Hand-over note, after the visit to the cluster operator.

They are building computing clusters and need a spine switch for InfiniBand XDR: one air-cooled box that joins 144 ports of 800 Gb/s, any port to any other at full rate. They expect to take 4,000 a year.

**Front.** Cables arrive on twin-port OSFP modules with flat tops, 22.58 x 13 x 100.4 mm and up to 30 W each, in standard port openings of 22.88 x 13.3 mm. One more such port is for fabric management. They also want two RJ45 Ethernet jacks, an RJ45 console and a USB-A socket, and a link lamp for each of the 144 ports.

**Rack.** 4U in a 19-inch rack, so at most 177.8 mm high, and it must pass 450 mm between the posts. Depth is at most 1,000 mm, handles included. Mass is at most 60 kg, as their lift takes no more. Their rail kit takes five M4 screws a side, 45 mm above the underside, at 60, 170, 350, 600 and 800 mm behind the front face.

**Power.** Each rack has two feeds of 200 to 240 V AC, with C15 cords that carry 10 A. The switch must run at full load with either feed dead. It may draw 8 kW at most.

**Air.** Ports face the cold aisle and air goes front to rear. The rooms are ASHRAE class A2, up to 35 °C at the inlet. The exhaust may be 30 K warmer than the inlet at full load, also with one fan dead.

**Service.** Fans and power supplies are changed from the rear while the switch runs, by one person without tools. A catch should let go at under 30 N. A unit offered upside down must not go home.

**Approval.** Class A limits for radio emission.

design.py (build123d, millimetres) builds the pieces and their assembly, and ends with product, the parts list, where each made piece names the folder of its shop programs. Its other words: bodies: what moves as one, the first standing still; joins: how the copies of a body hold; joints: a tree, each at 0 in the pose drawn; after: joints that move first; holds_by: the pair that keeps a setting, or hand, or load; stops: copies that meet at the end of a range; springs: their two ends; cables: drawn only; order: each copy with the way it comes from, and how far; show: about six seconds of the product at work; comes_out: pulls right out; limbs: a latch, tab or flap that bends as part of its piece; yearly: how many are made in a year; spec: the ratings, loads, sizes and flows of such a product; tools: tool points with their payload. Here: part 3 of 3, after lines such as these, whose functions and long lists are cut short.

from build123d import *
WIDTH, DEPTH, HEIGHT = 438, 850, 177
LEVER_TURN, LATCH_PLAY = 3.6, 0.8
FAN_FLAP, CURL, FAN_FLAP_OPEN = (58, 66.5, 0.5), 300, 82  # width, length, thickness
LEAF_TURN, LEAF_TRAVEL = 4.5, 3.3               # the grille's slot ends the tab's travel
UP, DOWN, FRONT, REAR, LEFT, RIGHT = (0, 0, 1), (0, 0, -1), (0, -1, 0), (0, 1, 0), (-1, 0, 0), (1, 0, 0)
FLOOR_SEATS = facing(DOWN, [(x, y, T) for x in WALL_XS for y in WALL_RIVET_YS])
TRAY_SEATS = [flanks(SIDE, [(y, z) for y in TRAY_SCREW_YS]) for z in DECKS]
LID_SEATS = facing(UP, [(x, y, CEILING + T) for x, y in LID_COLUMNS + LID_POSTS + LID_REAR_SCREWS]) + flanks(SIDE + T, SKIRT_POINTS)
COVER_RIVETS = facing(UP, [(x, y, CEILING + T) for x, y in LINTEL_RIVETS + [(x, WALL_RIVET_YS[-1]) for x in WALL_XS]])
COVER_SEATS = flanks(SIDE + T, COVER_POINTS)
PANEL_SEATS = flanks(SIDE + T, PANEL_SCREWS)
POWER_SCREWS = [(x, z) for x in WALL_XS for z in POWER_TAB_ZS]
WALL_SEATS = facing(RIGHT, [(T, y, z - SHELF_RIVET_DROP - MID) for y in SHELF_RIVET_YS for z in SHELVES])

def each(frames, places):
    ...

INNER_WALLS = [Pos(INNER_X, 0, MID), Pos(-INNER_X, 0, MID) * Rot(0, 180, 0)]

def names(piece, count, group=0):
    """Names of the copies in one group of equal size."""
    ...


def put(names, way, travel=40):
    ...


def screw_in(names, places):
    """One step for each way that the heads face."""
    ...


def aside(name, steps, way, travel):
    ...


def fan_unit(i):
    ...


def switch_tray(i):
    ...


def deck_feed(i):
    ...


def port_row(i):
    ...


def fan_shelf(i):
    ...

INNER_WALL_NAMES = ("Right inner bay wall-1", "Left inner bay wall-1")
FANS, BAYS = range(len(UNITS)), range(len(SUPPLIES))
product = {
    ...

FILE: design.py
    "order": [
        {"put": ["Tub-1"]}, put(names("Column foot", 6) + names("Control standoff", 8) + ["Seam gasket-1"], DOWN),
        *aside("bays", [{"group": "lower shelf", "steps": fan_shelf(0)}, {"put": ["@lower shelf"]}, *aside("upper shelf", fan_shelf(1), UP, 20),
                        *aside("lintel", [{"put": ["Fan lintel-1"]}, put("Lip gasket-3", DOWN, 6)], UP, 20),
                        put(INNER_WALL_NAMES[0], RIGHT), put(INNER_WALL_NAMES[1], LEFT), *screw_in(names("Shelf rivet", 12), each(INNER_WALLS, WALL_SEATS)),
                        put(names("Supply shelf", 3), RIGHT, 20), put("Right outer bay wall-1", RIGHT, 20),
                        put(names("Supply shelf", 3, 1), LEFT, 20), put("Left outer bay wall-1", LEFT, 20)], UP, 180),
        *screw_in(names("Floor rivet", 12), FLOOR_SEATS),
        {"group": "power", "steps": [{"put": ["Power board-1"]}, put(names("Supply socket", 8), REAR), put(names("Power terminal", 10)[4:], FRONT)]},
        {"put": ["@power"], "path": [[0, -30, 0], [0, 0, 180]]}, put(names("Power board screw", len(POWER_SCREWS)), FRONT, 12),
        *[step for i in (0, 1) for step in (*aside(f"deck {i + 1}", switch_tray(i), UP, 180), *screw_in(names("Side screw", 4, i), TRAY_SEATS[i]), *deck_feed(i))],
        put("Control board-1", UP, 180), put(names("Control board screw", 4) + ["Processor module-1"], UP, 180),
        *aside("processor sink", [{"put": ["Processor sink-1"]}, put("Processor pad-1", DOWN)], UP, 180), put(names("Module screw", 4), UP, 180),
        put("Rear cover-1", UP), *screw_in(names("Cover rivet", len(COVER_RIVETS)), COVER_RIVETS), *screw_in(names("Side screw", 14)[8:10], COVER_SEATS),
        put(names("Bay gasket", 6) + names("Top bay gasket", 2), REAR, 12),
        *[step for i in (0, 1) for step in (*aside(f"row {i + 1}", port_row(i), UP, 180), put(names("Column spacer", 6, i), UP, 180))],
        *aside("row 3", port_row(2) + [put(names("Lid post", 6)[4:], UP), put(names("Post nut", 2), DOWN)], UP, 80),
        put(names("Lid post", 4) + names("Column screw", 2), UP),
        put("Lid-1", UP), *screw_in(names("Lid screw", len(LID_SEATS)), LID_SEATS), put("Seam gasket-2", UP),
        *aside("front", [{"put": ["Front panel-1"]}, put("Badge-1", FRONT), put(["Left light pipes-1", "Right light pipes-1"], REAR),
                         put(["Left lamp board-1", "Right lamp board-1"], REAR), put(names("Lamp board screw", 4), REAR)], FRONT, 40),
        *screw_in(names("Side screw", 14)[10:], PANEL_SEATS),
        *[step for i in FANS for step in aside(f"unit {i + 1}", fan_unit(i), REAR, 140)],
        *[put(names("Power supply", 1, i) + names("Supply latch", 1, i), REAR, 350) for i in BAYS],
    ],
    "show": [{"light": True, "move": {f"flap {i + 1}": FAN_FLAP_OPEN for i in FANS}, "seconds": 1}, {"move": {"fan latch 8": LEAF_TURN, "supply latch 4": LEVER_TURN}, "seconds": 0.5},
             {"move": {"fan 8": 130, "supply 4": 250, "flap 8": 0}, "seconds": 2}, {"move": {"fan 8": 0, "supply 4": 0}, "seconds": 2},
             {"move": {"fan latch 8": 0, "supply latch 4": 0, "flap 8": FAN_FLAP_OPEN}, "seconds": 0.5}],
    "spec": {
        "size": [WIDTH, None, HEIGHT], "volts": 230, "watts": 7000,
        "mates": [["Cage shell-1", "OSFP cage"], ["Single cage shell-1", "OSFP cage"], ["Ethernet stack-1", "RJ45 jack"], ["Console stack-1", "RJ45 jack"],
                  ["Console stack-1", "USB type A"], ["Power supply-1", "C16"], ["Fan carrier-1", "fan 60 seat"], ["Fan-1", "fan 60"]],
        "swap": {"pull": REAR, "grip": "Fan handle-1", "release": "fan latch 1", "tools": False},
        "air": {"in": FRONT, "watts": 7000, "rise": 20, "inlet": 35},
        "amps": {name: 65 for name in names("Busbar", 4)},
    },
}
